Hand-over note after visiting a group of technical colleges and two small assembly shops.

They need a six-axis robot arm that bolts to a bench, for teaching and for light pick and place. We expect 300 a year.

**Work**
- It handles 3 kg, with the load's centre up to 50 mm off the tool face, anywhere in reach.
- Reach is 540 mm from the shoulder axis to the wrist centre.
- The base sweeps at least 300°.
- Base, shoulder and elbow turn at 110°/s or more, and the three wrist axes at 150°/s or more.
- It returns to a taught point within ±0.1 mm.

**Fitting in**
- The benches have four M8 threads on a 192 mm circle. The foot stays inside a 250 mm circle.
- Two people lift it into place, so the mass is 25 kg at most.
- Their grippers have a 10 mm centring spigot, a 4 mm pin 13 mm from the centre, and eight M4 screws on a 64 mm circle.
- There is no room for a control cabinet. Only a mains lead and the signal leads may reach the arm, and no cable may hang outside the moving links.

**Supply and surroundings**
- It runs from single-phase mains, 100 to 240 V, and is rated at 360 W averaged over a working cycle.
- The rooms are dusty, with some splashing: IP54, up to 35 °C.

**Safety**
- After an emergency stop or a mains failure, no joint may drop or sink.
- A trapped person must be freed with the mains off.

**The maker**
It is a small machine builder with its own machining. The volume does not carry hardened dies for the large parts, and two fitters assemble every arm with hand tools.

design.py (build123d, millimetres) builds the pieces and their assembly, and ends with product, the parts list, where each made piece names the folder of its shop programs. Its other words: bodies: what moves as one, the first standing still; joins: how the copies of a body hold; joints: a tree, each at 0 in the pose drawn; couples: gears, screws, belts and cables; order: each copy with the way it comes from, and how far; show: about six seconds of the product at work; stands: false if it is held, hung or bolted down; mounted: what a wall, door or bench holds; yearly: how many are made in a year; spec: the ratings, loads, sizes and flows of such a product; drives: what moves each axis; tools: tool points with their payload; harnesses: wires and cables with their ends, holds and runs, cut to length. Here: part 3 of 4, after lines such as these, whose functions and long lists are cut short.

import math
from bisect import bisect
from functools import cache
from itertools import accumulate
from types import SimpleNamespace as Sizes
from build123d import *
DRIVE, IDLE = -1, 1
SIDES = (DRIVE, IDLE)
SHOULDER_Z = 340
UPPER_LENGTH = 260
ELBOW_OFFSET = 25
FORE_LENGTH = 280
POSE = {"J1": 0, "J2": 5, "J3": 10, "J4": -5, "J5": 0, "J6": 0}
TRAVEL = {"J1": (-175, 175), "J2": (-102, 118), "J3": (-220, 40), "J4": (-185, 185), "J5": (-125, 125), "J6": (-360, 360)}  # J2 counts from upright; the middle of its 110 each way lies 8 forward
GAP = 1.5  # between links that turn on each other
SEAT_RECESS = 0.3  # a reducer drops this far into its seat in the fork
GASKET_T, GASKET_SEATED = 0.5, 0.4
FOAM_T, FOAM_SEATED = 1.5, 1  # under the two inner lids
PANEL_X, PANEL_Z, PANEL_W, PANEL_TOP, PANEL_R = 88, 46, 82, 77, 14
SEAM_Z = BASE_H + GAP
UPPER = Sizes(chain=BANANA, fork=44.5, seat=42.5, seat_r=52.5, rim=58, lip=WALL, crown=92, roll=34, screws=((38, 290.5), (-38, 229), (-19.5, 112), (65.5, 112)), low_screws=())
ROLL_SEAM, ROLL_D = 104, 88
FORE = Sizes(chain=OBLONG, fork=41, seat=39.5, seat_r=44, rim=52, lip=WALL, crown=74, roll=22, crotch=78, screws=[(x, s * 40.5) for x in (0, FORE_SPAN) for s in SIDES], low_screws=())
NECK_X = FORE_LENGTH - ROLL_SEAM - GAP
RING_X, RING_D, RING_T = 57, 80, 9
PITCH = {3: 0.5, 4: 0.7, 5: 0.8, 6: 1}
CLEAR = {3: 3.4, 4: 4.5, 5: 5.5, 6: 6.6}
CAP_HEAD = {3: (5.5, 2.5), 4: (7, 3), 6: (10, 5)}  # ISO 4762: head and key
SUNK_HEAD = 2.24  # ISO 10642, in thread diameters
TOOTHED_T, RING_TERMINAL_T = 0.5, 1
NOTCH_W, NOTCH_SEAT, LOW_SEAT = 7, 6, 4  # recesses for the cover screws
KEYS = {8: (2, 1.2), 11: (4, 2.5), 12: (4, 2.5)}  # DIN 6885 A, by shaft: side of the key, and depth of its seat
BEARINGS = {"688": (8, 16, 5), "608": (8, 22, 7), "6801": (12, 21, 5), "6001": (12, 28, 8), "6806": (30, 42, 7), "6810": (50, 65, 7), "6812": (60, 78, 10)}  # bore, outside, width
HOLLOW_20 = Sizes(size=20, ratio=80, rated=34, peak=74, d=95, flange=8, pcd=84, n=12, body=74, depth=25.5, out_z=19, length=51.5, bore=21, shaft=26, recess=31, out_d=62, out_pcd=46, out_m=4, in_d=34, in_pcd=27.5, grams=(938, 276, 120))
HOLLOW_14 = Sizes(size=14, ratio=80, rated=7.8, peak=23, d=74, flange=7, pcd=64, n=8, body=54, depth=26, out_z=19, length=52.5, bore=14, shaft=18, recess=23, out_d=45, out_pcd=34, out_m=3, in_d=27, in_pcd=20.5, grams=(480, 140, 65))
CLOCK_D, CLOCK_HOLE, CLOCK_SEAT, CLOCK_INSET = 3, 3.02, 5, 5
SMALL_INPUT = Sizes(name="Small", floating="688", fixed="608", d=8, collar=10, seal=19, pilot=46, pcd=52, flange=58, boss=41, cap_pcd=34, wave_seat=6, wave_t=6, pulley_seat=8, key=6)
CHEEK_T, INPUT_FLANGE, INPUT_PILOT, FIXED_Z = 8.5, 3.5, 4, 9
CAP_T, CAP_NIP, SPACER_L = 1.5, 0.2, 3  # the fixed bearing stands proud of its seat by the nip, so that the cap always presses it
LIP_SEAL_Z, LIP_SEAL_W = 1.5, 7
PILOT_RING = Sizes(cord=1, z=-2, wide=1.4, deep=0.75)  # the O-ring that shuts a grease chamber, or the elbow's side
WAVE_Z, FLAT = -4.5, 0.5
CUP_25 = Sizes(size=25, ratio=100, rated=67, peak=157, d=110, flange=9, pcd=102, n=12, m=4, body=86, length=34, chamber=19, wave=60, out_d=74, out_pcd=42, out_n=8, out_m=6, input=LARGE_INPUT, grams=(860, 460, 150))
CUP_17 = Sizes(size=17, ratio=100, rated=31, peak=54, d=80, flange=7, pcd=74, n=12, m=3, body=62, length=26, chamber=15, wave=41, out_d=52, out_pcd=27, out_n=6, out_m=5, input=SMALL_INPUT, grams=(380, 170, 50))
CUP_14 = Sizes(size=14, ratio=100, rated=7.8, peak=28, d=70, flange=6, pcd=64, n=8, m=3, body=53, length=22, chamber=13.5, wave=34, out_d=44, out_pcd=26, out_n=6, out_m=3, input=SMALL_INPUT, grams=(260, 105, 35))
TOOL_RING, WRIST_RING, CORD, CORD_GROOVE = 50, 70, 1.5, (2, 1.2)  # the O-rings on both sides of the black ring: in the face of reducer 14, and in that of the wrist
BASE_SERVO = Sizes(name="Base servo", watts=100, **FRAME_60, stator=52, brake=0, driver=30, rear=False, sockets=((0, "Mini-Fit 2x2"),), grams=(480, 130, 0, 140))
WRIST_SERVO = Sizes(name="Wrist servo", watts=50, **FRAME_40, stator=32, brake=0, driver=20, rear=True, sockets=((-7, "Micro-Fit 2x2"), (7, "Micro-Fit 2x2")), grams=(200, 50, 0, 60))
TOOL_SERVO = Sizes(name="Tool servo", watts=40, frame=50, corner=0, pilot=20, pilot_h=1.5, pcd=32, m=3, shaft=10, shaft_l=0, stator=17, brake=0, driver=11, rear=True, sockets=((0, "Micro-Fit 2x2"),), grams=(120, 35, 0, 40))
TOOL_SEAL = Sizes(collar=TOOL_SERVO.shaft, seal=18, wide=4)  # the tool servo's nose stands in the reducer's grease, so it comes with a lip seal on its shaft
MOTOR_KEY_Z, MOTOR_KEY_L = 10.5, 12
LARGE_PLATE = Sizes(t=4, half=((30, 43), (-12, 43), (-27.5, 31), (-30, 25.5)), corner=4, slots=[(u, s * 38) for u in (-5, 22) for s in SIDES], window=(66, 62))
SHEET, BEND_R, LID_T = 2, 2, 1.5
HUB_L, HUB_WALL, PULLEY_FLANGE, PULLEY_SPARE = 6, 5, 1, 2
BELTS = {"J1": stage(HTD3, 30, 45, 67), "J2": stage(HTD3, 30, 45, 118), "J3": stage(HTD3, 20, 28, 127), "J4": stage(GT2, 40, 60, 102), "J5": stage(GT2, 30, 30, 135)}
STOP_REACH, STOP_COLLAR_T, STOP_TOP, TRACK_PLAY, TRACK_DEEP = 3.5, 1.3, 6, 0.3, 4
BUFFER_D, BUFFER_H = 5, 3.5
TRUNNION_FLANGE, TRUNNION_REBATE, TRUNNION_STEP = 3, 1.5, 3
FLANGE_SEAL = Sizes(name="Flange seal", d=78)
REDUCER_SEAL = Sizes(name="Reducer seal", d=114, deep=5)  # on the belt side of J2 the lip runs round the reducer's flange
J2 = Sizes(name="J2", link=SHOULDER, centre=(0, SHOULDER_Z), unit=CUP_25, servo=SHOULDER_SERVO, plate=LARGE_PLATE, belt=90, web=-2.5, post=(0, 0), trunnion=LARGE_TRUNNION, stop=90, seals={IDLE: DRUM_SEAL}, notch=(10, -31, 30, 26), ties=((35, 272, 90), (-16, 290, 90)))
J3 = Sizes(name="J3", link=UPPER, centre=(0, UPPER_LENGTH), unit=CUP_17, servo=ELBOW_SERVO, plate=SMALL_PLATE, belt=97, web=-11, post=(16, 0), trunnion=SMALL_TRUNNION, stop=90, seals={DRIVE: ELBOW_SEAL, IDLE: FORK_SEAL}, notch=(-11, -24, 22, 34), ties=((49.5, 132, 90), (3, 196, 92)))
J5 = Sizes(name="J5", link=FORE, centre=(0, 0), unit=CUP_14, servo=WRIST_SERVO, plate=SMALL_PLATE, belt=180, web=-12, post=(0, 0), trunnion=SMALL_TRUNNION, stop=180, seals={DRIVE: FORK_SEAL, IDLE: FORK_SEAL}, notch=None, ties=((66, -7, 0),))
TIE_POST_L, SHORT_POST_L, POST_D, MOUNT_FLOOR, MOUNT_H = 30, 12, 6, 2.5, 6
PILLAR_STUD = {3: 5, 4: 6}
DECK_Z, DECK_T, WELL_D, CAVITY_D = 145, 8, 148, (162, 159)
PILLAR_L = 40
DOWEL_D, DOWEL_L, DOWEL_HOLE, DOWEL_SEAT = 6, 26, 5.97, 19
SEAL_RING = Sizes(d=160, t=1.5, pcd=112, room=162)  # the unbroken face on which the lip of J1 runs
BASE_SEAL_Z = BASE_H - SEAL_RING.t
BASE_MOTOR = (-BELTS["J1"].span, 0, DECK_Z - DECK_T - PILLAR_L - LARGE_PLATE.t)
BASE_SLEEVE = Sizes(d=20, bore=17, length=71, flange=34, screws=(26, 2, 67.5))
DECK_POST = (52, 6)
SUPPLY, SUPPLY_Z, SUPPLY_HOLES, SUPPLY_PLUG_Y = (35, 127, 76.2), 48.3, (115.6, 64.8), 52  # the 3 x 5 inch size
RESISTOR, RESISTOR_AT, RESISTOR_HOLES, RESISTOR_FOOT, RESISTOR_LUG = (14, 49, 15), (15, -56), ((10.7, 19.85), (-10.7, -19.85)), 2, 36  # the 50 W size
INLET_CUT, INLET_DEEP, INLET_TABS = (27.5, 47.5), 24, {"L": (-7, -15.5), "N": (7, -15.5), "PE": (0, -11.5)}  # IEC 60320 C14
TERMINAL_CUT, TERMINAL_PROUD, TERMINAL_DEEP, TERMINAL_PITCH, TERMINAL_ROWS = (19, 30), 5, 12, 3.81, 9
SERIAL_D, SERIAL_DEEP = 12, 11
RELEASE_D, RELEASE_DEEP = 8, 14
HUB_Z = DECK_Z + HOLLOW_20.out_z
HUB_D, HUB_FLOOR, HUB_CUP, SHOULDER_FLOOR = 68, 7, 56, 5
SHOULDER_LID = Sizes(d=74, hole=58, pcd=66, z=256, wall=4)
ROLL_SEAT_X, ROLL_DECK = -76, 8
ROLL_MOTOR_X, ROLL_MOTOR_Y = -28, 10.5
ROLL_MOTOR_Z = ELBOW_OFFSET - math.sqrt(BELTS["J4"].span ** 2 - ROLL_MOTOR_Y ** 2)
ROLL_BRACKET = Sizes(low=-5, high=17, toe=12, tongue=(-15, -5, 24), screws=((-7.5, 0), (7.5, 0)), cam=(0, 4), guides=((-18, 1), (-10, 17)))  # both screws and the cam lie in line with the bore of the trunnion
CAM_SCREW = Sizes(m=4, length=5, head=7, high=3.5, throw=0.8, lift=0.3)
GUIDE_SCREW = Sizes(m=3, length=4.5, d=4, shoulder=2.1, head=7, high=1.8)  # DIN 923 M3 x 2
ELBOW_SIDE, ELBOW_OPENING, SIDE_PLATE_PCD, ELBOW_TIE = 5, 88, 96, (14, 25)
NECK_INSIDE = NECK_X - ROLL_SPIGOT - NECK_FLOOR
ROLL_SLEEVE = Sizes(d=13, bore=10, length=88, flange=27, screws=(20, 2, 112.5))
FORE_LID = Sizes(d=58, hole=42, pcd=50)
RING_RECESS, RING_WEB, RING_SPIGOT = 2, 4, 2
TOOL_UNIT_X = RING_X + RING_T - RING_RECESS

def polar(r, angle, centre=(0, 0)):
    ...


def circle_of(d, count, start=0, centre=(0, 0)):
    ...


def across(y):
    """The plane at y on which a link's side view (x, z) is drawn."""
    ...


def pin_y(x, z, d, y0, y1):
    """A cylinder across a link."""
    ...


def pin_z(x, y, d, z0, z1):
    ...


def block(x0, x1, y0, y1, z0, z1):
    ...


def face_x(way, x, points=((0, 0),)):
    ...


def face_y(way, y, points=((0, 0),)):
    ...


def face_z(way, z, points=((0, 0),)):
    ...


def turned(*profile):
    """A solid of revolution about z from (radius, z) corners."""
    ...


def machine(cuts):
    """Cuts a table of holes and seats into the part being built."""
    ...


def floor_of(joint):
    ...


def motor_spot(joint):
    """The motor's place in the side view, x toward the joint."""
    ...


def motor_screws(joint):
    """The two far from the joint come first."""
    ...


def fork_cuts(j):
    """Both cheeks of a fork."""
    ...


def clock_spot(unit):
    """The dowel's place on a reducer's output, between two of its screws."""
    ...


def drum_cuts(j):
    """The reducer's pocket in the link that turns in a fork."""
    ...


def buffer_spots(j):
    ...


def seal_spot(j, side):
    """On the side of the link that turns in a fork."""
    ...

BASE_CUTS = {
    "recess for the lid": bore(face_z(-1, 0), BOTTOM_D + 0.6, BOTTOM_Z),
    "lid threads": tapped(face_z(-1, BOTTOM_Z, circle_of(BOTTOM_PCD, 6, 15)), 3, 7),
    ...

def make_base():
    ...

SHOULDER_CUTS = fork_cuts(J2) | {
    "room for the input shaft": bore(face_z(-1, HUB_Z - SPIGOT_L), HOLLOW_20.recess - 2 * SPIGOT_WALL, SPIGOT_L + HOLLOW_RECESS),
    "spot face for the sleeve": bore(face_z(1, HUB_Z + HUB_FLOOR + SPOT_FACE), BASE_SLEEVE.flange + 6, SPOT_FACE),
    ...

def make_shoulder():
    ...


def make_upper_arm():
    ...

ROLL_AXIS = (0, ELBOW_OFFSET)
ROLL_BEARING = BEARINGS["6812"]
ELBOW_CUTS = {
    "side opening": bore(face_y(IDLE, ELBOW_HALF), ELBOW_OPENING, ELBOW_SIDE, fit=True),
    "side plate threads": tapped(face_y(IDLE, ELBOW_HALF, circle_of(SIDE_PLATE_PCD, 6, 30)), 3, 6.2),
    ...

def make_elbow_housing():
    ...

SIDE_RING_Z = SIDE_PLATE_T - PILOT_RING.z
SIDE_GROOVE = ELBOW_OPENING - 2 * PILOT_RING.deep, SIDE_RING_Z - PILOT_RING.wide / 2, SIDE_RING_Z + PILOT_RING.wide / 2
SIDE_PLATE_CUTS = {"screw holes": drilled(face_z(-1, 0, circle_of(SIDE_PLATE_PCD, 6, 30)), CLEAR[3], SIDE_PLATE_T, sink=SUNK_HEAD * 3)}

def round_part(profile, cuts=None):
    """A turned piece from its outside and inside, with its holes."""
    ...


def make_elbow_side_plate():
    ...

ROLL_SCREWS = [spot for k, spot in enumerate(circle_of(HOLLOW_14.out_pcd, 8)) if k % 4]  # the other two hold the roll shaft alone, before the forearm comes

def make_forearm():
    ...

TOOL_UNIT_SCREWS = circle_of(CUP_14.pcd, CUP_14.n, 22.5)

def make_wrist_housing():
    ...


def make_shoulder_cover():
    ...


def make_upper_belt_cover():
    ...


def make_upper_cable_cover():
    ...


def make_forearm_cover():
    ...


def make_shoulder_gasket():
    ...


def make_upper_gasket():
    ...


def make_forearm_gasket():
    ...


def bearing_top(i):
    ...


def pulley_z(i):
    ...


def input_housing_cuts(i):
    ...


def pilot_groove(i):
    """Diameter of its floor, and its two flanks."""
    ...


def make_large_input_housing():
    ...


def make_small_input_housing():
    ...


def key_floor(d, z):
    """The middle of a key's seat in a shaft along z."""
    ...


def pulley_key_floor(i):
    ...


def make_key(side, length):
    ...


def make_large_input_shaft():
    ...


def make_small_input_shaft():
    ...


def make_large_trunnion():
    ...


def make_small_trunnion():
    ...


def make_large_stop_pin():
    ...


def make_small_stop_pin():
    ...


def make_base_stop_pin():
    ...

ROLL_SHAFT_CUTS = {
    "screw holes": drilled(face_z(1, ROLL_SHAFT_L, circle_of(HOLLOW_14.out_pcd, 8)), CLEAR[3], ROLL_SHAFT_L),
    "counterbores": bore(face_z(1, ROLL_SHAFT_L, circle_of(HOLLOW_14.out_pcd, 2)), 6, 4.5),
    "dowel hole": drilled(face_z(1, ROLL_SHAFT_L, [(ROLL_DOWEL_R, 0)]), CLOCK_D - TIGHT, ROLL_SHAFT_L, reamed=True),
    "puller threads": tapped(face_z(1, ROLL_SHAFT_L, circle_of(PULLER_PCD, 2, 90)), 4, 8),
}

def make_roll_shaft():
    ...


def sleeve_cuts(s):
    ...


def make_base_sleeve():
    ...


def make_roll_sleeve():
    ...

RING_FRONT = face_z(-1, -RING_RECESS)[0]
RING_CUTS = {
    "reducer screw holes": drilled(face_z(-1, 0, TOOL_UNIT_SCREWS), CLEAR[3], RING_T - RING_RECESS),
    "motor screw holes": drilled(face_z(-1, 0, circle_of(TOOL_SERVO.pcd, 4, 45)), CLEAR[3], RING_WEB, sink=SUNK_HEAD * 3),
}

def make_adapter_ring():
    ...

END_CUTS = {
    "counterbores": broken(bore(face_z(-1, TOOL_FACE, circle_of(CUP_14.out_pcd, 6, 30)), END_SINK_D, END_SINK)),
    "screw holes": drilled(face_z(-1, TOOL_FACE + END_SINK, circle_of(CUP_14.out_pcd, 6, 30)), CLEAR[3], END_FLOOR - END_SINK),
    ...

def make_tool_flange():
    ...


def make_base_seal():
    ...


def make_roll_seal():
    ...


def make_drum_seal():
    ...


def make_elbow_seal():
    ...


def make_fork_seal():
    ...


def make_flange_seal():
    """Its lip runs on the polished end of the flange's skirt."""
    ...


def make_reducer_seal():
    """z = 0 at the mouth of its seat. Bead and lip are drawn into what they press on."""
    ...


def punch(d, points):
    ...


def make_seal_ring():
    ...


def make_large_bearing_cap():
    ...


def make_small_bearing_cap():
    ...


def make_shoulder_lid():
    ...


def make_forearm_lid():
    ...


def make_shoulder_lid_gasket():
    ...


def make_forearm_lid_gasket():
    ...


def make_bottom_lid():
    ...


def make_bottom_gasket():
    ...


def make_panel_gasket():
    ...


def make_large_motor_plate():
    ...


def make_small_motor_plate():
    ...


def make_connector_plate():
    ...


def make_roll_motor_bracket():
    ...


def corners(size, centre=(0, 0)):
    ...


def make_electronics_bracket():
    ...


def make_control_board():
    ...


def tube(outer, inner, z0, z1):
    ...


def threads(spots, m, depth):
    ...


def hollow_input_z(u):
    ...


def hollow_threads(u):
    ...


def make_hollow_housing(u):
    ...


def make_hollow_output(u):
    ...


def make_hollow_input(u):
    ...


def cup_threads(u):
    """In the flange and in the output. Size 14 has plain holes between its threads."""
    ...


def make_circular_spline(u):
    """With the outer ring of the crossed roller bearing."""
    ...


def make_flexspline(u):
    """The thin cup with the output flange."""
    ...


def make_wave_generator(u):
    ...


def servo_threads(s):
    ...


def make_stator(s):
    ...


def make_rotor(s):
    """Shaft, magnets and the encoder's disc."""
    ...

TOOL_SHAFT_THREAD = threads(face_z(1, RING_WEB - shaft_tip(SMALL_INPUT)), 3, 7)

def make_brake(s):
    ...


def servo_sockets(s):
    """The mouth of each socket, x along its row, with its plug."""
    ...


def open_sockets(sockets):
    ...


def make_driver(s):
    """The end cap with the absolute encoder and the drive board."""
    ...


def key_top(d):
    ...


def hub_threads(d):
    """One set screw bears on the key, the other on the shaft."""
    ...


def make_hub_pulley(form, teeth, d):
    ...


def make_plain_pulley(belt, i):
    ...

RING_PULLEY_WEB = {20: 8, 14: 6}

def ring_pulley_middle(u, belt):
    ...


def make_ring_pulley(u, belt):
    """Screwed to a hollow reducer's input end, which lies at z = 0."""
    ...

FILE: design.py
def belt_point(b, s, h):
    """The point s along the belt, clockwise from the top of the motor's pulley, h outside the pitch line."""
    run, wrap = b.span * math.cos(b.a), b.r2 * (math.pi - 2 * b.a)
    if s < run:
        return (b.r1 + h) * math.sin(b.a) + s * math.cos(b.a), (b.r1 + h) * math.cos(b.a) - s * math.sin(b.a)
    if s < run + wrap:
        return polar(b.r2 + h, math.degrees(math.pi / 2 - b.a - (s - run) / b.r2), (b.span, 0))
    s -= run + wrap
    if s < run:
        return b.span + (b.r2 + h) * math.sin(b.a) - s * math.cos(b.a), -(b.r2 + h) * math.cos(b.a) - s * math.sin(b.a)
    return polar(b.r1 + h, math.degrees(b.a - math.pi / 2 - (s - run) / b.r1))


def mesh_angles(b):
    """How far the motor's and the joint's pulley are turned so that their grooves take the belt's teeth."""
    first = b.form.pitch / 2
    return math.degrees(math.pi / 2 - b.a - first / b.r1), math.degrees(math.pi / 2 - b.a - (first - b.span * math.cos(b.a)) % b.form.pitch / b.r2)


def make_belt(b):
    f = b.form
    teeth = [[belt_point(b, (k + 0.5) * f.pitch + u * f.tooth, -f.land - deep * f.tooth) for u, deep in ((-1, 0), (0, 1), (1, 0))] for k in range(b.teeth)]
    inside = Wire([e for t, after in zip(teeth, teeth[1:] + teeth[:1]) for e in (Edge.make_three_point_arc(*t), Edge.make_line(t[2], after[0]))])
    (x1, y1), (x2, y2) = belt_point(b, 0, f.back), belt_point(b, b.span * math.cos(b.a), f.back)
    with BuildPart() as part:
        with BuildLine() as back:
            Line((x1, y1), (x2, y2))
            ThreePointArc((x2, y2), (b.span + b.r2 + f.back, 0), (x2, -y2))
            Line((x2, -y2), (x1, -y1))
            ThreePointArc((x1, -y1), (-b.r1 - f.back, 0), (x1, y1))
        extrude(Pos(0, 0, -f.width / 2) * Face(back.wire(), [inside]), amount=f.width, dir=(0, 0, 1))
    return part.part


# Other bought parts

def key_socket(z, key, deep):
    with BuildSketch(Plane.XY.offset(z)) as socket:
        RegularPolygon(key / 2, 6, major_radius=False)
    extrude(socket.sketch, amount=-deep, mode=Mode.SUBTRACT)


def make_screw(standard, m, length):
    r, (head, key) = m / 2, CAP_HEAD.get(m, (0, 3))
    top, key, deep = {"ISO4762": ([(r, 0), (head / 2, 0), (head / 2, 0.9 * m), (0.45 * head, m), (0, m)], key, 0.55 * m),
                      "ISO7380": ([(r, 0), (0.95 * m, 0), (0.95 * m, 0.08 * m), (0.8 * m, 0.3 * m), (0.45 * m, 0.55 * m), (0, 0.55 * m)], 2, 1.1),
                      "ISO10642": ([(r, r - SUNK_HEAD * r), (SUNK_HEAD * r, 0), (0, 0)], r + 0.5, 0.4 * m),
                      "ISO4026": ([(r, 0), (0, 0)], r, r)}[standard]
    with BuildPart() as part:
        add(turned((0, -length), (0.76 * r, -length), (r, 0.24 * r - length), *top))
        key_socket(top[-1][1], key, deep)
    return part.part


def make_cam_screw():
    s = CAM_SCREW
    with BuildPart() as part:
        add([pin_z(0, 0, s.m, -s.length, 0), pin_z(s.throw, 0, s.head, 0, s.high)])
        key_socket(s.high, 3, 2.2)
    return part.part


def make_guide_screw():
    s, top = GUIDE_SCREW, GUIDE_SCREW.shoulder + GUIDE_SCREW.high
    with BuildPart() as part:
        add([pin_z(0, 0, s.m, -s.length, 0), pin_z(0, 0, s.d, 0, s.shoulder), pin_z(0, 0, s.head, s.shoulder, top)])
        add(block(-s.head, s.head, -0.4, 0.4, top - 0.9, top), mode=Mode.SUBTRACT)
    return part.part


def make_nut(across_flats, high, d):
    with BuildPart() as part:
        with BuildSketch():
            RegularPolygon(across_flats / 2, 6, major_radius=False)
            Circle(d / 2, mode=Mode.SUBTRACT)
        extrude(amount=high)
    return part.part


def make_pillar(m, length):
    with BuildPart() as part:
        with BuildSketch():
            if m == 3:  # wires are tied to these
                Circle(POST_D / 2)
            else:
                RegularPolygon(CAP_HEAD[m][0] / 2, 6, major_radius=False)
        extrude(amount=length)
        add(pin_z(0, 0, m, -PILLAR_STUD[m], 0))
        machine({"thread": threads(face_z(1, length), m, 2 * m)})
    return part.part


def make_pin(d, length):
    return round_part(([(d / 2 - 0.3, 0), (d / 2, 0.8), (d / 2, length - 0.8), (d / 2 - 0.3, length)], [(0, 0), (0, length)]))


def make_lip_seal(i, w=LIP_SEAL_W):
    """The lip faces the grease, and is drawn into its shaft."""
    r, lip = i.seal / 2, i.collar / 2 - 0.1
    return turned((r, 0), (r, w), (lip + 0.8, w), (lip + 0.8, 3), (lip, 2), (lip + 0.6, 1), (lip + 2, 1), (lip + 2, w - 1.5), (r - 1.2, w - 1.5), (r - 1.2, 0))


def make_tie_mount():
    with BuildPart() as part:
        with BuildSketch():
            RectangleRounded(15, 9.5, 1.5)
        extrude(amount=MOUNT_H)
        add([pin_z(0, 0, 6.2, MOUNT_FLOOR, MOUNT_H), pin_z(0, 0, CLEAR[3], 0, MOUNT_H)], mode=Mode.SUBTRACT)
        add([block(s * 3.7, s * 6.5, -5, 5, 2.8, 4.4) for s in SIDES], mode=Mode.SUBTRACT)  # tunnels for the tie
    return part.part


def make_braking_resistor():
    wide, long, high = RESISTOR
    with BuildPart() as part:
        with BuildSketch():
            with Locations(*RESISTOR_HOLES):
                RectangleRounded(7.6, 8.7, 1)
            punch(3.2, RESISTOR_HOLES)
        extrude(amount=RESISTOR_FOOT)
        with BuildSketch(Plane.XZ):
            Rectangle(wide, high, align=(Align.CENTER, Align.MIN))
            with Locations((0, high)), GridLocations(3, 0, 4, 1):  # fins
                Rectangle(1.5, 3, mode=Mode.SUBTRACT)
        extrude(amount=long / 2, both=True)
        add(pin_y(0, high / 2, 2, -RESISTOR_LUG, RESISTOR_LUG))
    return part.part


SUPPLY_SOCKETS = [(face_z(1, SUPPLY[2] / 2, [(-SUPPLY[0] / 2, s * SUPPLY_PLUG_Y)])[0], plug) for s, plug in ((1, "JST VH 3"), (-1, "Mini-Fit 2x3"))]
SUPPLY_THREADS = threads(face_x(1, 0, corners(SUPPLY_HOLES)), 3, 6)


def make_supply():
    with BuildPart() as part:
        Box(*SUPPLY, align=(Align.MAX, Align.CENTER, Align.CENTER))
        with BuildSketch(Plane.YZ.offset(-SUPPLY[0])):  # vents
            with GridLocations(9, 0, 12, 1):
                Rectangle(4, 56)
        extrude(amount=3, mode=Mode.SUBTRACT)
        open_sockets(SUPPLY_SOCKETS)
        machine({"threads": SUPPLY_THREADS})
    return part.part


def snap_in(cut, flange, deep):
    """The body of a panel part, its flange on z = 0, with two snaps behind the plate."""
    with BuildPart() as part:
        with BuildSketch():
            RectangleRounded(cut[0] + 3.5, cut[1] + 4, 2)
        extrude(amount=flange)
        with BuildSketch():
            RectangleRounded(cut[0] - 0.2, cut[1] - 0.2, 2.3)
        extrude(amount=-deep)
        for s in SIDES:
            with BuildSketch(Plane.XZ):
                Polygon((s * (cut[0] / 2 - 0.5), -LID_T - 0.05), (s * (cut[0] / 2 + 0.6), -LID_T - 0.05), (s * (cut[0] / 2 - 0.5), -LID_T - 7), align=None)
            extrude(amount=4, both=True)
    return part.part


def make_inlet():
    with BuildPart() as part:
        add(snap_in(INLET_CUT, 3, INLET_DEEP))
        with BuildSketch(Plane.XY.offset(3)):  # IEC 60320 C14
            with Locations((0, -13.5)):
                Polygon((-12.3, -8.3), (12.3, -8.3), (12.3, 3.3), (7.3, 8.3), (-7.3, 8.3), (-12.3, 3.3), align=None)
        extrude(amount=-16.5, mode=Mode.SUBTRACT)
        for x, y in INLET_TABS.values():
            add([block(x - 1, x + 1, y - 2, y + 2, -14, 1.5), block(x - 0.4, x + 0.4, y - 2.4, y + 2.4, -INLET_DEEP - 8, -INLET_DEEP)])
        with BuildSketch(Plane.XY.offset(3)):  # fuse drawer and rocker
            for y, w, h in ((0.3, 24, 8), (14, 19.2, 13)):
                with Locations((0, y)):
                    Rectangle(w, h)
                    Rectangle(w - 1, h - 1, mode=Mode.SUBTRACT)
        extrude(amount=-1.5, mode=Mode.SUBTRACT)
    return part.part


TERMINAL_PINS = [(s * TERMINAL_ROWS / 2, (3 - k) * TERMINAL_PITCH) for s in SIDES for k in range(7)]


def make_terminal():
    with BuildPart() as part:
        add(snap_in(TERMINAL_CUT, TERMINAL_PROUD, TERMINAL_DEEP))
        with BuildSketch(Plane.XY.offset(TERMINAL_PROUD)):
            with Locations(*TERMINAL_PINS):
                Rectangle(2.8, 5)
        extrude(amount=-7, mode=Mode.SUBTRACT)
    return part.part


def make_serial_socket():
    with BuildPart() as part:
        add(turned((0, -SERIAL_DEEP), (SERIAL_D / 2, -SERIAL_DEEP), (SERIAL_D / 2, 0), (7.5, 0), (7.5, 1.2), (SERIAL_D / 2, 1.2), (SERIAL_D / 2, 3), (4.7, 3), (4.7, -6), (0, -6)))
        add([pin_z(x, y, 1, -6, 0) for x, y in circle_of(5, 3, 90)])
    return part.part


def make_release_button():
    """Its cap lies sunk in the bezel, where nothing presses it by chance."""
    return turned((0, -RELEASE_DEEP), (RELEASE_D / 2, -RELEASE_DEEP), (RELEASE_D / 2, 0), (5, 0), (5, 1), (4.5, 1.5), (3, 1.5), (3, 1), (0, 1))


# Pieces, places and the order of work

PIECES, SHAPES, PLACES, BODIES, JOINS, JOINTS, COUPLES, DRIVES, SOCKETS, TIES = {}, {}, {}, {"base": []}, [], [], [], [], {}, {}
WHITE = "#f3eef1 paint"


def made(name, make, material, finish):
    SHAPES[name], PIECES[name] = make, {"folder": name.lower().replace(" ", "_"), "material": material, "finish": finish}


def bought(name, make, title, *holes, male=(), **facts):
    listed = [{"male": False, "d": h.d, "pitch": PITCH[h.d], "from": list(at.position), "to": list((at * Pos(0, 0, -h.depth)).position)} for h in holes for at in h.spots]
    listed += [{"male": True, "d": d, "pitch": pitch, "from": [0, 0, 0], "to": [0, 0, -length]} for d, pitch, length in male]
    SHAPES[name], PIECES[name] = make, {"bought": title, **({"threads": listed} if listed else {}), **facts}
    return name

def fit(name, body, *places):
    """Places copies of a piece on a body, and gives their names."""
    names = [f"{name}-{len(PLACES.setdefault(name, [])) + k + 1}" for k in range(len(places))]
    PLACES[name] += places
    BODIES.setdefault(body, []).extend(names)
    return names


def copies(name):
    piece = SHAPES[name]()
    return [at * piece for at in PLACES[name]]


def way(frame, *local):
    return [round(v, 6) for v in (frame * Pos(*(local or (0, 0, 1)))).position - frame.position]


def put(names, frame, travel=40):
    """A step that brings copies in down the frame's z."""
    return {"put": names, "from": way(frame), "travel": travel}


def group(name, steps, frame, travel):
    return [{"group": name, "steps": steps}, put(["@" + name], frame, travel)]


def join(how, names, other):
    JOINS.extend([name, other, how] for name in names)
    return names


def up(z):
    return Pos(0, 0, z)


def spin(angle):
    return Rot(0, 0, angle)


OVER = Rot(180, 0, 0)
HEADS = {"ISO4762": "Cap screw", "ISO7380": "Button screw", "ISO10642": "Sunk screw", "ISO4026": "Set screw"}


def screws(body, frame, spots, m, length, lift=0, standard="ISO4762", name=None, **facts):
    """Cap screws inside are class 12.9. Every screw and pillar goes in with medium thread locker, which is not listed as a join"""
    name = bought(name or f"{HEADS[standard]} M{m}x{length}", lambda: make_screw(standard, m, length), f"{standard} M{m}x{length}", **facts)
    return put(fit(name, body, *(frame * at * up(lift) for at in spots)), frame * spots[0], length + 3)


def hinge(name, on, moves, frame):
    travel = {"range": [end - POSE[name] for end in TRAVEL[name]]} if name in TRAVEL else {}
    JOINTS.append({"name": name, "type": "hinge", "on": on, "moves": moves, "at": list(frame.position), "axis": way(frame), **travel})


def bearing(number, outer_body, inner_body, at):
    """Gives the outer and the inner ring."""
    d, outer, wide = BEARINGS[number]
    ring, title, facts = d + (outer - d) / 3, f"sealed ball bearing {number}-2RS, {d} x {outer} x {wide}", {"material": "bearing steel", "finish": "ground steel"}
    balls = lambda play: tube(ring + 1 + play, ring - 1, (wide - 2 - play) / 2, (wide + 2 + play) / 2)  # the row of balls, which keeps the rings together
    return (fit(bought(f"Bearing {number} outer ring", lambda: tube(outer, ring + 0.1, 0, wide) - balls(0.1), title, **facts), outer_body, at)
            + fit(bought(f"Bearing {number} inner ring", lambda: tube(ring, d, 0, wide) + balls(0), title, **facts), inner_body, at))


def pillars(body, m, length, *places):
    name = bought(f"Pillar M{m}x{length}", lambda: make_pillar(m, length), f"{'round' if m == 3 else 'hexagon'} brass spacer pillar with stud, M{m} x {length}",
                  threads(face_z(1, length), m, 2 * m), male=[(m, PITCH[m], PILLAR_STUD[m])], material="brass", finish="brass")
    return put(fit(name, body, *places), places[0], 10)


def tie_post(key, body, length, at):
    step = pillars(body, 3, length, at)
    TIES[key] = step["put"][0], at
    return step


def tie_mount(key, body, at):
    mount = fit(bought("Tie mount", make_tie_mount, "screw-down cable tie mount 15 x 9.5, M3", material="PA6", finish="white plastic", grams=0.6), body, at)
    TIES[key] = mount[0], at
    return [put(mount, at, 10), screws(body, at, [up(MOUNT_FLOOR)], 3, 6, standard="ISO7380")]


def stop_dowel(body, at, casting):
    """Meets the base's stop pin at both ends of J1."""
    dowel = bought("Stop dowel", lambda: make_pin(DOWEL_D, DOWEL_L), f"hardened dowel pin {DOWEL_D} m6 x {DOWEL_L}, ISO 8734", material="bearing steel 100Cr6", finish="ground steel")
    return put(join("press", fit(dowel, body, at * up(-DOWEL_SEAT)), casting), at, 25)


def clock_dowel(body, at, into):
    dowel = bought(f"Dowel {CLOCK_D}x{2 * CLOCK_SEAT}", lambda: make_pin(CLOCK_D, 2 * CLOCK_SEAT), f"hardened dowel pin {CLOCK_D} m6 x {2 * CLOCK_SEAT}, ISO 8734", material="bearing steel 100Cr6", finish="ground steel")
    return put(join("press", fit(dowel, body, at * up(-CLOCK_SEAT)), into), at, 10)


def shaft_key(body, d, length, at):
    side = KEYS[d][0]
    return put(fit(bought(f"Key {side}x{side}x{length}", lambda: make_key(side, length), f"parallel key DIN6885 A {side} x {side} x {length}", material="steel C45", finish="bright steel"), body, at), at, 10)


def o_ring(d, cord, body, at):
    return fit(bought(f"O-ring {d}", lambda: Torus((d + cord) / 2, cord / 2), f"ORING {d}x{cord}"), body, at)


def toothed_washers(m, places):
    """They bite through paint and oxide."""
    name = bought(f"Toothed washer M{m}", lambda: tube(2 * m, m + 0.2, 0, TOOTHED_T), f"serrated lock washer M{m}, DIN 6798 A", material="stainless steel", finish="stainless steel")
    return put(fit(name, "base", *places), places[0], 10)


def into_fork(name, steps, frame, *out):
    """A link comes in just clear of the seat on the belt side, its seals' lips under two slips of foil, and then moves over until its reducer lies in the recess."""
    return [{"group": name, "steps": steps}, {"put": ["@" + name], "path": [way(frame, 0, SEAT_RECESS + 0.2, 0), way(frame, *out)]}]


def sleeve(axis, name, s, body, at):
    """A cable sleeve, held by a screw and by the post that the cable is tied to."""
    post, screw = sleeve_cuts(s)["screw holes"].spots
    return [put(fit(name, body, at), at, s.length + 5), screws(body, at, [screw], 3, 6, standard="ISO7380"), tie_post(f"{axis} post", body, SHORT_POST_L, at * post)]


def inner_lid(name, lid, body, at):
    return [put(fit(f"{name} gasket", body, at), at, 20), put(fit(name, body, at * up(FOAM_SEATED)), at, 20),
            screws(body, at, face_z(1, FOAM_SEATED + LID_T, circle_of(lid.pcd, 4, 45)), 3, 6, standard="ISO7380")]


def servo(axis, s, body, at, unit, speed):
    """Places a servo, and lists it as the axis's drive."""
    title = f"integrated servo motor 36 V {s.watts} W, 3000 rpm rated, 4000 at most, {s.frame} mm frame, multi-turn absolute encoder, CAN, dynamic brake" + (", 24 V spring brake" if s.brake else "")
    title += f", with shaft seal {TOOL_SEAL.collar} x {TOOL_SEAL.seal} x {TOOL_SEAL.wide}" if s is TOOL_SERVO else ""
    part = lambda k, word, make, finish, *holes: bought(f"{s.name} {word}", lambda: make(s), title, *holes, material="steel", finish=finish, grams=s.grams[k])
    stator = fit(part(0, "stator", make_stator, "black paint", servo_threads(s)), body, at[0])
    rotor = fit(part(1, "rotor", make_rotor, "bright steel", *([TOOL_SHAFT_THREAD] if s is TOOL_SERVO else [])), f"{axis} rotor", at[1])
    brake = fit(part(2, "brake", make_brake, "grey steel"), body, at[0]) if s.brake else []
    driver = fit(part(3, "encoder and driver", make_driver, "#2a4d8f paint"), body, at[0])
    seal = []
    if s is TOOL_SERVO:
        lip = bought(f"{s.name} shaft seal", lambda: make_lip_seal(TOOL_SEAL, TOOL_SEAL.wide), title, material="rubber NBR", finish="black rubber")
        seal = join("press", fit(lip, body, at[0] * up(s.pilot_h) * OVER), stator[0])
    hinge(f"{axis} rotor", body, f"{axis} rotor", at[0])
    SOCKETS[axis] = [socket(driver[0], at[0] * mouth, plug) for mouth, plug in servo_sockets(s)]
    belt = BELTS[axis].large / BELTS[axis].small if axis in BELTS else 1
    torque = s.watts / (3000 * math.pi / 30) * belt * unit.ratio * 0.7  # rated at 3000 rpm, through the gearing at 70 %
    DRIVES.append({"joint": axis, "by": stator + rotor, "rated": round(min(unit.rated, torque), 1), "peak": round(min(unit.peak, 3 * torque)), "speed": speed, "brake": bool(s.brake)})
    return stator + rotor + brake + driver + seal


def socket(copy, mouth, plug):
    return {"on": copy, "by": plug, "at": list(mouth.position), "out": way(mouth), "row": way(mouth, 1, 0, 0)}


def hub_pulley(body, b, d, rotor, level):
    """Keys a flanged pulley to a motor's shaft, its belt at that level; gives the steps for key, pulley and set screws."""
    at = rotor * up(level - b.middle)
    name = bought(f"Pulley {b.form.name} {b.small}T bore {d}", lambda: make_hub_pulley(b.form, b.small, d), f"flanged toothed pulley {b.form.name}, {b.small} teeth, {b.form.width} mm belt, bore {d} with keyway",
                  hub_threads(d), material="aluminium 6061", finish="aluminium")
    return [shaft_key(body, d, MOTOR_KEY_L, rotor * key_floor(d, MOTOR_KEY_Z).location), put(fit(name, body, at), at, 30),
            *(screws(body, at, [spot], 3, 4, tip + 4 - d / 2 - HUB_WALL, "ISO4026") for spot, tip in zip(hub_threads(d).spots, (key_top(d), d / 2)))]


def belt(axis, body, at, driver, driven):
    b = BELTS[axis]
    length = b.teeth * b.form.pitch
    copy = fit(bought(f"Belt {length}", lambda: make_belt(b), f"timing belt {b.form.name}, {b.form.width} wide, endless, {length} long", material="rubber", finish="black rubber", flexible=True), body, at)
    COUPLES.append({"follows": f"{axis} rotor", "drive": f"{axis} input", "between": driver["put"] + driven["put"], "belt": copy[0]})
    return {"put": copy, "in_place": "threaded"}  # the endless belt is hung over the flanged pulley, slid onto the plain one and tensioned by sliding the motor in its slots


def geared(follower, axis, unit, parts, sense=-1):
    COUPLES.append({"follows": follower, "drive": axis, "ratio": sense * unit.ratio, "between": parts, "unit": True})


def hollow_unit(axis, u, on, moves, at, output_at, turn):
    """Places a hollow reducer with its pulley; gives the steps that build it aside."""
    title = f"strain wave reducer, hollow unit {u.size}, {u.ratio} to 1, {u.rated} N m, bore {u.bore}"
    part = lambda k, word, make, finish, *holes: bought(f"Hollow reducer {u.size} {word}", lambda: make(u), title, *holes, material="alloy steel", finish=finish, grams=u.grams[k])
    body, b, end = f"{axis} input", BELTS[axis], at * spin(turn) * up(hollow_input_z(u))
    housing = fit(part(0, "housing", make_hollow_housing, "grey steel"), on, at)
    output = fit(part(1, "output", make_hollow_output, "bright steel", hollow_threads(u)[0]), moves, output_at)
    shaft = fit(part(2, "input", make_hollow_input, "bright steel", hollow_threads(u)[1]), body, at * spin(turn))
    wheel = fit(bought(f"Ring pulley {b.form.name} {b.large}T", lambda: make_ring_pulley(u, b), f"toothed pulley without flanges {b.form.name}, {b.large} teeth, {b.form.width} mm belt, face mounted, bore {u.bore}", material="aluminium 6061", finish="aluminium"), body, end)
    hinge(body, on, body, at)
    geared(body, axis, u, shaft + output)
    return [{"put": housing + output + shaft}, put(wheel, at * OVER, 20), screws(body, end, face_z(-1, -RING_PULLEY_WEB[u.size], circle_of(u.in_pcd, 6)), 3, 12 if u is HOLLOW_20 else 10)]


def cup_unit(u, on, moves, turns, at, output_at, wave_at):
    """Places a reducer: circular spline, flexspline and wave generator."""
    title = f"strain wave reducer, simple unit {u.size} with crossed roller bearing, {u.ratio} to 1, {u.rated} N m" + ", high-torque version" * (u is CUP_17)
    part = lambda k, word, make, finish, *holes: bought(f"Reducer {u.size} {word}", lambda: make(u), title, *holes, material="alloy steel", finish=finish, grams=u.grams[k])
    return (fit(part(0, "circular spline", make_circular_spline, "grey steel", cup_threads(u)[0]), on, at),
            fit(part(1, "flexspline", make_flexspline, "bright steel", cup_threads(u)[1]), moves, output_at),
            fit(part(2, "wave generator", make_wave_generator, "bright steel"), turns, wave_at))


def end_screw(d, body, end):
    """Clamps a hub against the shoulder of its shaft."""
    washer = fit(bought(f"End washer {d + 3}", lambda: tube(d + 3, 3.2, 0, 0.8), f"steel washer 3.2 x {d + 3} x 0.8", material="steel", finish="zinc steel"), body, end)
    return [put(washer, end, 10), screws(body, end, [up(0.8)], 3, 6, standard="ISO7380")]


def wave_screw(i, body, at):
    return end_screw(i.wave_seat, body, at * up(WAVE_Z - i.wave_t) * OVER)


def input_unit(i, b, on, body, at, turning, wave):
    """Places an input shaft with all that sits on it; gives the steps that build it aside, and the step of its pulley."""
    housing, shaft = fit(f"{i.name} input housing", on, at), fit(f"{i.name} input shaft", body, turning)
    floating, fixed = bearing(i.floating, on, body, at * up(-INPUT_PILOT)), bearing(i.fixed, on, body, at * up(FIXED_Z))
    join("press", [floating[1], fixed[1]], shaft[0])
    seal = bought(f"Lip seal {i.collar}", lambda: make_lip_seal(i), f"rotary shaft seal {i.collar} x {i.seal} x {LIP_SEAL_W}, type A, nbr", material="rubber NBR", finish="black rubber")
    spacer = bought(f"Spacer ring {i.d}", lambda: tube(i.collar, i.d + 0.1, 0, SPACER_L), f"steel spacer ring {i.d} x {i.collar} x {SPACER_L}", material="steel", finish="bright steel")
    wheel = bought(f"Plain pulley {b.form.name} {b.large}T bore {i.d}", lambda: make_plain_pulley(b, i),
                   f"toothed pulley without flanges {b.form.name}, {b.large} teeth, {b.form.width} mm belt, bore {i.d} with keyway", material="aluminium 6061", finish="aluminium")
    driven = put(fit(wheel, body, turning * up(pulley_z(i))), at, 20)
    return [{"put": housing}, {"put": o_ring(pilot_groove(i)[0], PILOT_RING.cord, on, at * up(PILOT_RING.z)), "in_place": "opened"},
            put(join("press", fit(seal, on, at * up(LIP_SEAL_Z)), housing[0]), at, 20), put(shaft, at, 45), put(fixed, at, 30), put(floating, at * OVER, 20),
            put(fit(f"{i.name} bearing cap", on, at * up(bearing_top(i))), at), screws(on, at, input_housing_cuts(i)["cap threads"].spots, 3, 8, CAP_NIP + CAP_T, "ISO7380"),
            put(wave, at * OVER, 20), *wave_screw(i, body, turning), put(fit(spacer, body, at * up(bearing_top(i))), at),
            shaft_key(body, i.d, i.key, turning * pulley_key_floor(i).location), driven, *end_screw(i.d, body, turning * up(pulley_z(i) + i.pulley_seat))], driven


def forked_joint(j, frame, inner_frame, on, moves, link, seat, speed):
    """Places all that drives and carries a link in its fork; gives the steps by stage. link: its casting; seat: the copy that holds the trunnion's bearing."""
    u, i, b, s, t, axis = j.unit, j.unit.input, BELTS[j.name], j.servo, j.trunnion, j.name
    shaft_body, cuts, inner = f"{axis} input", fork_cuts(j), drum_cuts(j)
    at, idle = frame * face_y(DRIVE, -j.link.seat, [j.centre])[0], frame * face_y(IDLE, floor_of(j), [j.centre])[0]
    motor, output = frame * across(-floor_of(j)).location * motor_spot(j), inner_frame * face_y(DRIVE, -j.link.seat)[0]
    motor_turn, joint_turn = mesh_angles(b)
    turning, rotor = at * spin(j.belt + joint_turn), motor * spin(motor_turn)
    hinge(axis, on, moves, at)
    hinge(shaft_body, on, shaft_body, at)

    spline, flexspline, wave = cup_unit(u, on, moves, shaft_body, at, output, turning)
    geared(shaft_body, axis, u, wave + flexspline)
    reducer = [*group(f"{axis} reducer", [{"put": spline + flexspline}, clock_dowel(moves, output * face_z(-1, -u.length, clock_spot(u))[0], flexspline[0])], at, 50),
               screws(moves, inner_frame, inner["output screw holes"].spots, u.out_m, {6: 20, 5: 14, 3: 10}[u.out_m], standard="ISO10642" if j is J3 else "ISO4762")]
    post = [tie_post(f"{axis} post", moves, SHORT_POST_L, inner_frame * inner["tie post thread"].spots[0])]

    rings = bearing(t.bearing, moves, on, idle * up(-CHEEK_T - GAP - BEARINGS[t.bearing][2]))
    join("press", rings[:1], seat)
    buffer = bought("Stop buffer", lambda: tube(BUFFER_D, 0, 0, BUFFER_H), f"polyurethane buffer plug {BUFFER_D} x {BUFFER_H}, 90 Shore A", material="TPU", finish="black rubber")
    buffers = fit(buffer, moves, *(inner_frame * spot for spot in face_y(IDLE, j.link.seat - GAP - TRACK_DEEP, buffer_spots(j))))
    support = [put(rings, idle, 20), put(join("glue", buffers, seat), idle, 10)]
    support += [press_in(seal.name, moves, seat if side == IDLE else link, inner_frame * seal_spot(j, side)) for side, seal in ({DRIVE: REDUCER_SEAL} | j.seals).items()]

    unit, driven = input_unit(i, b, on, shaft_body, at, turning, wave)
    mount = [put(fit(f"{t.name} stop pin", on, frame * cuts["stop pin hole"].spots[0]), idle, 20),
             put(fit(f"{t.name} trunnion", on, idle), idle), screws(on, frame, cuts["trunnion threads"].spots, 3, 8, TRUNNION_FLANGE),  # the link hangs on the trunnion while the wave generator goes in
             *group(f"{axis} input unit", unit, at, 50), screws(on, frame, cuts["input housing threads"].spots, 3, 8, INPUT_FLANGE),
             screws(on, frame, cuts["reducer screw holes"].spots, u.m, 16 if u is CUP_25 else 14)]

    level = pulley_z(i) + (b.form.width + PULLEY_SPARE) / 2 - CHEEK_T
    driver = hub_pulley(f"{axis} rotor", b, s.shaft, rotor, level)
    plate = fit("Large motor plate" if j.plate is LARGE_PLATE else "Small motor plate", on, motor)
    drive = [*group(f"{axis} motor unit", [{"put": servo(axis, s, on, (motor, rotor), u, speed)}, put(plate, motor), screws(on, motor, servo_threads(s).spots, s.m, 2 * s.m + 2, j.plate.t), *driver], motor, 140),
             screws(on, frame, motor_screws(j), s.m, 2 * s.m + 2, j.plate.t), belt(axis, on, motor * up(level), driver[1], driven)]
    for k, (x, z, angle) in enumerate(j.ties):
        drive += tie_mount(f"{axis} mount {k + 1}", on, frame * face_y(IDLE, floor_of(j), [(x, z)])[0] * spin(-angle))
    return Sizes(reducer=reducer, post=post, support=support, mount=mount, drive=drive)


def close(link, body, frame, gasket_name, covers):
    """Gaskets, covers and screws of a fork; covers: the piece for each side and how it is turned."""
    steps = []
    for s, (name, turn) in zip(SIDES, covers):
        out, foot = frame * face_y(s, 0)[0], s * (link.rim + GASKET_SEATED)
        steps += [put(fit(gasket_name, body, frame * across(s * link.rim + GASKET_T * (s > 0)).location), out), put(fit(name, body, frame * turn), out, 50)]
        steps += [screws(body, frame, face_y(s, foot, points), 3, seat + 6, seat, name=f"Cover screw M3x{seat + 6}", finish="stainless steel") for points, seat in ((link.screws, NOTCH_SEAT), (link.low_screws, LOW_SEAT)) if points]
    return steps


CAST, BAR, PLATE, STEEL = "aluminium A356", "aluminium 6061-T6", "aluminium 5052-H32", "steel C45"  # the foundry heat treats the castings to T6, which is not listed as a step
for name, make in (("Base", make_base), ("Shoulder", make_shoulder), ("Upper arm", make_upper_arm), ("Elbow housing", make_elbow_housing), ("Forearm", make_forearm), ("Wrist housing", make_wrist_housing),
                   ("Shoulder cover", make_shoulder_cover), ("Upper belt cover", make_upper_belt_cover), ("Upper cable cover", make_upper_cable_cover), ("Forearm cover", make_forearm_cover)):
    made(name, make, CAST, WHITE)
made("Elbow side plate", make_elbow_side_plate, BAR, WHITE)
made("Adapter ring", make_adapter_ring, BAR, "#121216 paint")
made("Tool flange", make_tool_flange, "stainless steel 303", "chrome")  # mirror polished, not plated
made("Large input housing", make_large_input_housing, BAR, "aluminium")
made("Small input housing", make_small_input_housing, BAR, "aluminium")
made("Large input shaft", make_large_input_shaft, STEEL, "blackened steel")
made("Small input shaft", make_small_input_shaft, STEEL, "blackened steel")
made("Large trunnion", make_large_trunnion, STEEL, "blackened steel")
made("Small trunnion", make_small_trunnion, STEEL, "blackened steel")
made("Large stop pin", make_large_stop_pin, STEEL, "blackened steel")
made("Small stop pin", make_small_stop_pin, STEEL, "blackened steel")
made("Base stop pin", make_base_stop_pin, STEEL, "blackened steel")
made("Seal ring", make_seal_ring, PLATE, "black anodised aluminium")
made("Electronics bracket", make_electronics_bracket, "aluminium 6063-T6", "aluminium")
made("Roll shaft", make_roll_shaft, "aluminium 7075-T6", "aluminium")
made("Base sleeve", make_base_sleeve, "acetal (POM)", "white plastic")
made("Roll sleeve", make_roll_sleeve, "acetal (POM)", "white plastic")
for name, make in (("Large bearing cap", make_large_bearing_cap), ("Small bearing cap", make_small_bearing_cap), ("Large motor plate", make_large_motor_plate), ("Small motor plate", make_small_motor_plate),
                   ("Bottom lid", make_bottom_lid)):
    made(name, make, PLATE, "aluminium")
for name, make in (("Shoulder lid", make_shoulder_lid), ("Forearm lid", make_forearm_lid), ("Connector plate", make_connector_plate)):
    made(name, make, PLATE, WHITE)
made("Roll motor bracket", make_roll_motor_bracket, "galvanised steel DX51D", "zinc steel")
for name, make in (("Shoulder gasket", make_shoulder_gasket), ("Upper gasket", make_upper_gasket), ("Forearm gasket", make_forearm_gasket), ("Panel gasket", make_panel_gasket)):
    made(name, make, "silicone", "#c9c5c8 plastic")
made("Bottom gasket", make_bottom_gasket, "silicone", "grey plastic")  # the filled grade that conducts heat, 1.5 W/m K
made("Shoulder lid gasket", make_shoulder_lid_gasket, "foam", "grey plastic")
made("Forearm lid gasket", make_forearm_lid_gasket, "foam", "grey plastic")
for name, make in (("Base seal", make_base_seal), ("Roll seal", make_roll_seal), ("Drum seal", make_drum_seal), ("Reducer seal", make_reducer_seal), ("Elbow seal", make_elbow_seal),
                   ("Fork seal", make_fork_seal), ("Flange seal", make_flange_seal)):
    made(name, make, "rubber NBR", "black rubber")
made("Control board", make_control_board, "FR4", "green plastic")

ON_BASE = Location()
ON_SHOULDER = spin(POSE["J1"])
ON_UPPER = ON_SHOULDER * up(SHOULDER_Z) * Rot(0, -POSE["J2"], 0)
ON_ELBOW = ON_UPPER * up(UPPER_LENGTH) * Rot(0, -POSE["J3"], 0)
ON_FORE = ON_ELBOW * Pos(-FORE_LENGTH, 0, ELBOW_OFFSET) * Rot(-POSE["J4"], 0, 0)
ON_WRIST = ON_FORE * Rot(0, -POSE["J5"], 0)
ON_RING = ON_WRIST * face_x(1, -TOOL_UNIT_X)[0]
ON_FLANGE = ON_RING * spin(-POSE["J6"])
ON_PANEL = Plane.YZ.offset(PANEL_X).location


def press_in(name, body, into, *places):
    return put(join("press", fit(name, body, *places), into), places[0], 10)


def build_base():
    """J1: the reducer on the base's deck, its motor hanging below on four pillars, and the shoulder on its output."""
    b, deck, motor = BELTS["J1"], up(DECK_Z), Pos(*BASE_MOTOR)
    motor_turn, joint_turn = mesh_angles(b)
    level = DECK_Z + hollow_input_z(HOLLOW_20) + ring_pulley_middle(HOLLOW_20, b) - BASE_MOTOR[2]
    hinge("J1", "base", "shoulder", deck)
    unit = hollow_unit("J1", HOLLOW_20, "base", "shoulder", deck * spin(15), ON_SHOULDER * deck, joint_turn - 15)
    driver = hub_pulley("J1 rotor", b, BASE_SERVO.shaft, motor * spin(motor_turn), level)
    return [
        {"put": fit("Base", "base", ON_BASE)}, press_in("Base stop pin", "base", "Base-1", *BASE_CUTS["stop pin hole"].spots), press_in("Base seal", "base", "Base-1", up(BASE_SEAL_Z)),
        pillars("base", 4, PILLAR_L, *(at * up(-DECK_T) * OVER for at in BASE_CUTS["pillar threads"].spots)), tie_post("deck post", "base", TIE_POST_L, face_z(-1, DECK_Z - DECK_T, [DECK_POST])[0]),
        *group("J1 reducer", unit, deck, 90), screws("base", ON_BASE, BASE_CUTS["reducer threads"].spots, 3, 16, HOLLOW_20.flange),
        *group("J1 motor unit", [{"put": servo("J1", BASE_SERVO, "base", (motor * spin(-90), motor * spin(motor_turn)), HOLLOW_20, 145)}, put(fit("Large motor plate", "base", motor), motor),
                                 screws("base", motor, servo_threads(BASE_SERVO).spots, 4, 10, LARGE_PLATE.t), *driver], OVER, 130),
        screws("base", motor, face_z(-1, 0, LARGE_PLATE.slots), 4, 10), belt("J1", "base", motor * up(level), driver[1], unit[1]),
        *group("shoulder", [{"put": fit("Shoulder", "shoulder", ON_SHOULDER)}, stop_dowel("shoulder", ON_SHOULDER * SHOULDER_CUTS["base stop pin hole"].spots[0], "Shoulder-1"),
                            put(join("glue", fit("Seal ring", "shoulder", ON_SHOULDER * up(SEAM_Z - SEAL_RING.t)), "Shoulder-1"), OVER),  # bedded in flange sealant
                            screws("shoulder", ON_SHOULDER, SHOULDER_CUTS["seal ring threads"].spots, 3, 6, SEAL_RING.t, "ISO7380")], deck, 40),
        screws("shoulder", ON_SHOULDER, face_z(1, HUB_Z + HUB_FLOOR, circle_of(HOLLOW_20.out_pcd, 8)), 4, 12),
        *sleeve("J1", "Base sleeve", BASE_SLEEVE, "shoulder", ON_SHOULDER * up(HUB_Z + HUB_FLOOR) * spin(BASE_SLEEVE.screws[2])),
        *inner_lid("Shoulder lid", SHOULDER_LID, "shoulder", ON_SHOULDER * up(SHOULDER_LID.z))]


def build_upper_arm():
    j = forked_joint(J2, ON_SHOULDER, ON_UPPER, "shoulder", "upper arm", "Upper arm-1", "Upper arm-1", 133)
    return [*into_fork("upper arm", [{"put": fit("Upper arm", "upper arm", ON_UPPER)}, *j.reducer, *j.post, *j.support], ON_SHOULDER, 0, 0, 140), *j.mount, *j.drive]


def build_elbow():
    """J3, with the drive of J4 built into the housing first; then the forearm on the roll shaft.
    The belt of J4 is tensioned with the upper arm's covers off and J3 at 0. A long key through the trunnion slackens the bracket's two screws and turns the cam, which slides it on its guides,
    until a rod through the gauge holes takes 2 N to press the span in by 1 mm (about 18 N in the belt). To change the belt, the elbow is lifted out of its fork."""
    j, b = forked_joint(J3, ON_UPPER, ON_ELBOW, "upper arm", "elbow", "Elbow housing-1", "Elbow side plate-1", 133), BELTS["J4"]
    seat, motor = (ON_ELBOW * face_x(-1, x, [p])[0] for x, p in ((ROLL_SEAT_X, ROLL_AXIS), (ROLL_MOTOR_X, (ROLL_MOTOR_Y, ROLL_MOTOR_Z))))
    to_joint = (motor.inverse() * seat).position
    aim, (motor_turn, joint_turn) = math.degrees(math.atan2(to_joint.Y, to_joint.X)), mesh_angles(b)
    level = to_joint.Z + hollow_input_z(HOLLOW_14) + ring_pulley_middle(HOLLOW_14, b)
    rotor, output, side = motor * spin(aim + motor_turn), seat * spin(POSE["J4"]), ON_ELBOW * face_y(IDLE, 0)[0]
    hinge("J4", "elbow", "forearm", seat)
    unit = hollow_unit("J4", HOLLOW_14, "elbow", "forearm", seat * spin(22.5), output, aim + joint_turn - 22.5)
    driver = hub_pulley("J4 rotor", b, WRIST_SERVO.shaft, rotor, level)
    plate, rings = ON_ELBOW * across(UPPER.seat - GAP).location, bearing("6812", "elbow", "forearm", seat * up(ROLL_SEAM + ROLL_SEAT_X - ROLL_BEARING[2]))
    shaft = output * up(HOLLOW_14.out_z)
    join("press", rings[1:], "Roll shaft-1")
    guide, cam = (bought(name, make, title, male=[(s.m, PITCH[s.m], s.length)], material="steel", finish="blackened steel") for name, make, s, title in (
        ("Guide screw", make_guide_screw, GUIDE_SCREW, "slotted pan head screw with shoulder, DIN 923 M3 x 2"), ("Cam screw", make_cam_screw, CAM_SCREW, "cam screw M4, socket head 0.8 off centre")))
    return [
        *into_fork("elbow", [
            {"put": fit("Elbow housing", "elbow", ON_ELBOW)}, *j.reducer,
            {"group": "J4 motor unit", "steps": [{"put": servo("J4", WRIST_SERVO, "elbow", (motor, rotor), HOLLOW_14, 172)}, put(fit("Roll motor bracket", "elbow", ON_ELBOW), motor),
                                                 screws("elbow", motor, servo_threads(WRIST_SERVO).spots, 3, 6, SHEET), *driver]},
            {"put": ["@J4 motor unit"], "path": [way(ON_ELBOW, 9, 0, 18.5), way(ON_ELBOW, 0, 70, 0)]},
            put(fit(guide, "elbow", *(ON_ELBOW * at for at in face_y(IDLE, J3.web, ROLL_BRACKET.guides))), side, 10),
            screws("elbow", ON_ELBOW, face_y(IDLE, J3.web + SHEET, ROLL_BRACKET.screws), 3, 6), belt("J4", "elbow", motor * spin(aim) * up(level), driver[1], unit[1]),
            *group("J4 reducer", unit, seat, 90), screws("elbow", ON_ELBOW, ELBOW_CUTS["roll reducer threads"].spots, 3, 12, HOLLOW_14.flange),
            put(fit(cam, "elbow", ON_ELBOW * ELBOW_CUTS["cam thread"].spots[0] * up(CAM_SCREW.lift)), side, 10),
            *j.post, *tie_mount("J4 mount", "elbow", ON_ELBOW * face_y(IDLE, J3.web, [ELBOW_TIE])[0]),
            *group("side plate", [{"put": fit("Elbow side plate", "elbow", plate)}, {"put": o_ring(SIDE_GROOVE[0], PILOT_RING.cord, "elbow", plate * up(SIDE_RING_Z)), "in_place": "opened"}], side, 30),
            screws("elbow", plate, SIDE_PLATE_CUTS["screw holes"].spots, 3, 8, standard="ISO10642"), *j.support], ON_UPPER, 0, 0, 140),
        *j.mount, *j.drive, *group("roll shaft", [{"put": fit("Roll shaft", "forearm", shaft)}, put(rings, seat * OVER, 20), clock_dowel("forearm", shaft * ROLL_SHAFT_CUTS["dowel hole"].spots[0], "Roll shaft-1")], seat, 25),
        screws("forearm", shaft, ROLL_SHAFT_CUTS["counterbores"].spots, 3, 12, -ROLL_SHAFT_CUTS["counterbores"].depth),
        *group("forearm", [{"put": fit("Forearm", "forearm", ON_FORE)}, press_in("Roll seal", "forearm", "Forearm-1", ON_FORE * face_x(1, NECK_X)[0])], seat, 30),
        screws("forearm", ON_FORE, face_x(-1, NECK_INSIDE, ROLL_SCREWS), 3, 25),
        *sleeve("J4", "Roll sleeve", ROLL_SLEEVE, "forearm", ON_FORE * face_x(-1, NECK_INSIDE)[0] * spin(-ROLL_SLEEVE.screws[2])),
        *inner_lid("Forearm lid", FORE_LID, "forearm", ON_FORE * face_x(-1, FORE.crotch)[0])]

def build_wrist():
    """J5; then J6, whose flat motor and reducer stand on the two sides of the black ring.
    The motor's face shuts the grease chamber, so it is bedded in flange sealant, which is not listed as a join"""
    j, ahead = forked_joint(J5, ON_FORE, ON_WRIST, "forearm", "wrist", "Wrist housing-1", "Wrist housing-1", 172), ON_RING * OVER
    motor = ON_RING * up(RING_WEB) * OVER
    hinge("J6", "wrist", "flange", ahead)
    spline, flexspline, wave = cup_unit(CUP_14, "wrist", "flange", "J6 rotor", ON_RING * spin(22.5), ON_FLANGE, ON_RING)
    drive = servo("J6", TOOL_SERVO, "wrist", (motor, motor), CUP_14, 210)
    geared("J6 rotor", "J6", CUP_14, wave + flexspline)
    return [
        *into_fork("wrist", [{"put": fit("Wrist housing", "wrist", ON_WRIST)}, *j.reducer, *j.post, *j.support], ON_FORE, -110, 0, 0), *j.mount, *j.drive,
        put(o_ring(WRIST_RING, CORD, "wrist", ON_WRIST * face_x(-1, -RING_X)[0] * up(CORD / 2 - CORD_GROOVE[1])), ahead, 10),
        *group("J6 motor unit", [{"put": drive}, put(fit("Adapter ring", "wrist", ON_RING), ahead), screws("wrist", ON_RING, RING_CUTS["motor screw holes"].spots, 3, 8, standard="ISO10642"),
                                 put(wave, ahead, 20), *wave_screw(SMALL_INPUT, "J6 rotor", ON_RING)], ahead, 50),
        *group("J6 reducer", [{"put": spline + flexspline}, put(o_ring(TOOL_RING, CORD, "wrist", ON_RING * up(-0.3 * CORD)), ON_RING, 10)], ahead, 30), screws("wrist", ON_RING, face_z(-1, -CUP_14.flange, TOOL_UNIT_SCREWS), 3, 20),
        press_in(FLANGE_SEAL.name, "wrist", "Adapter ring-1", ON_RING * RING_FRONT), put(fit("Tool flange", "flange", ON_FLANGE), ahead), screws("flange", ON_FLANGE, END_CUTS["screw holes"].spots, 3, 8)]
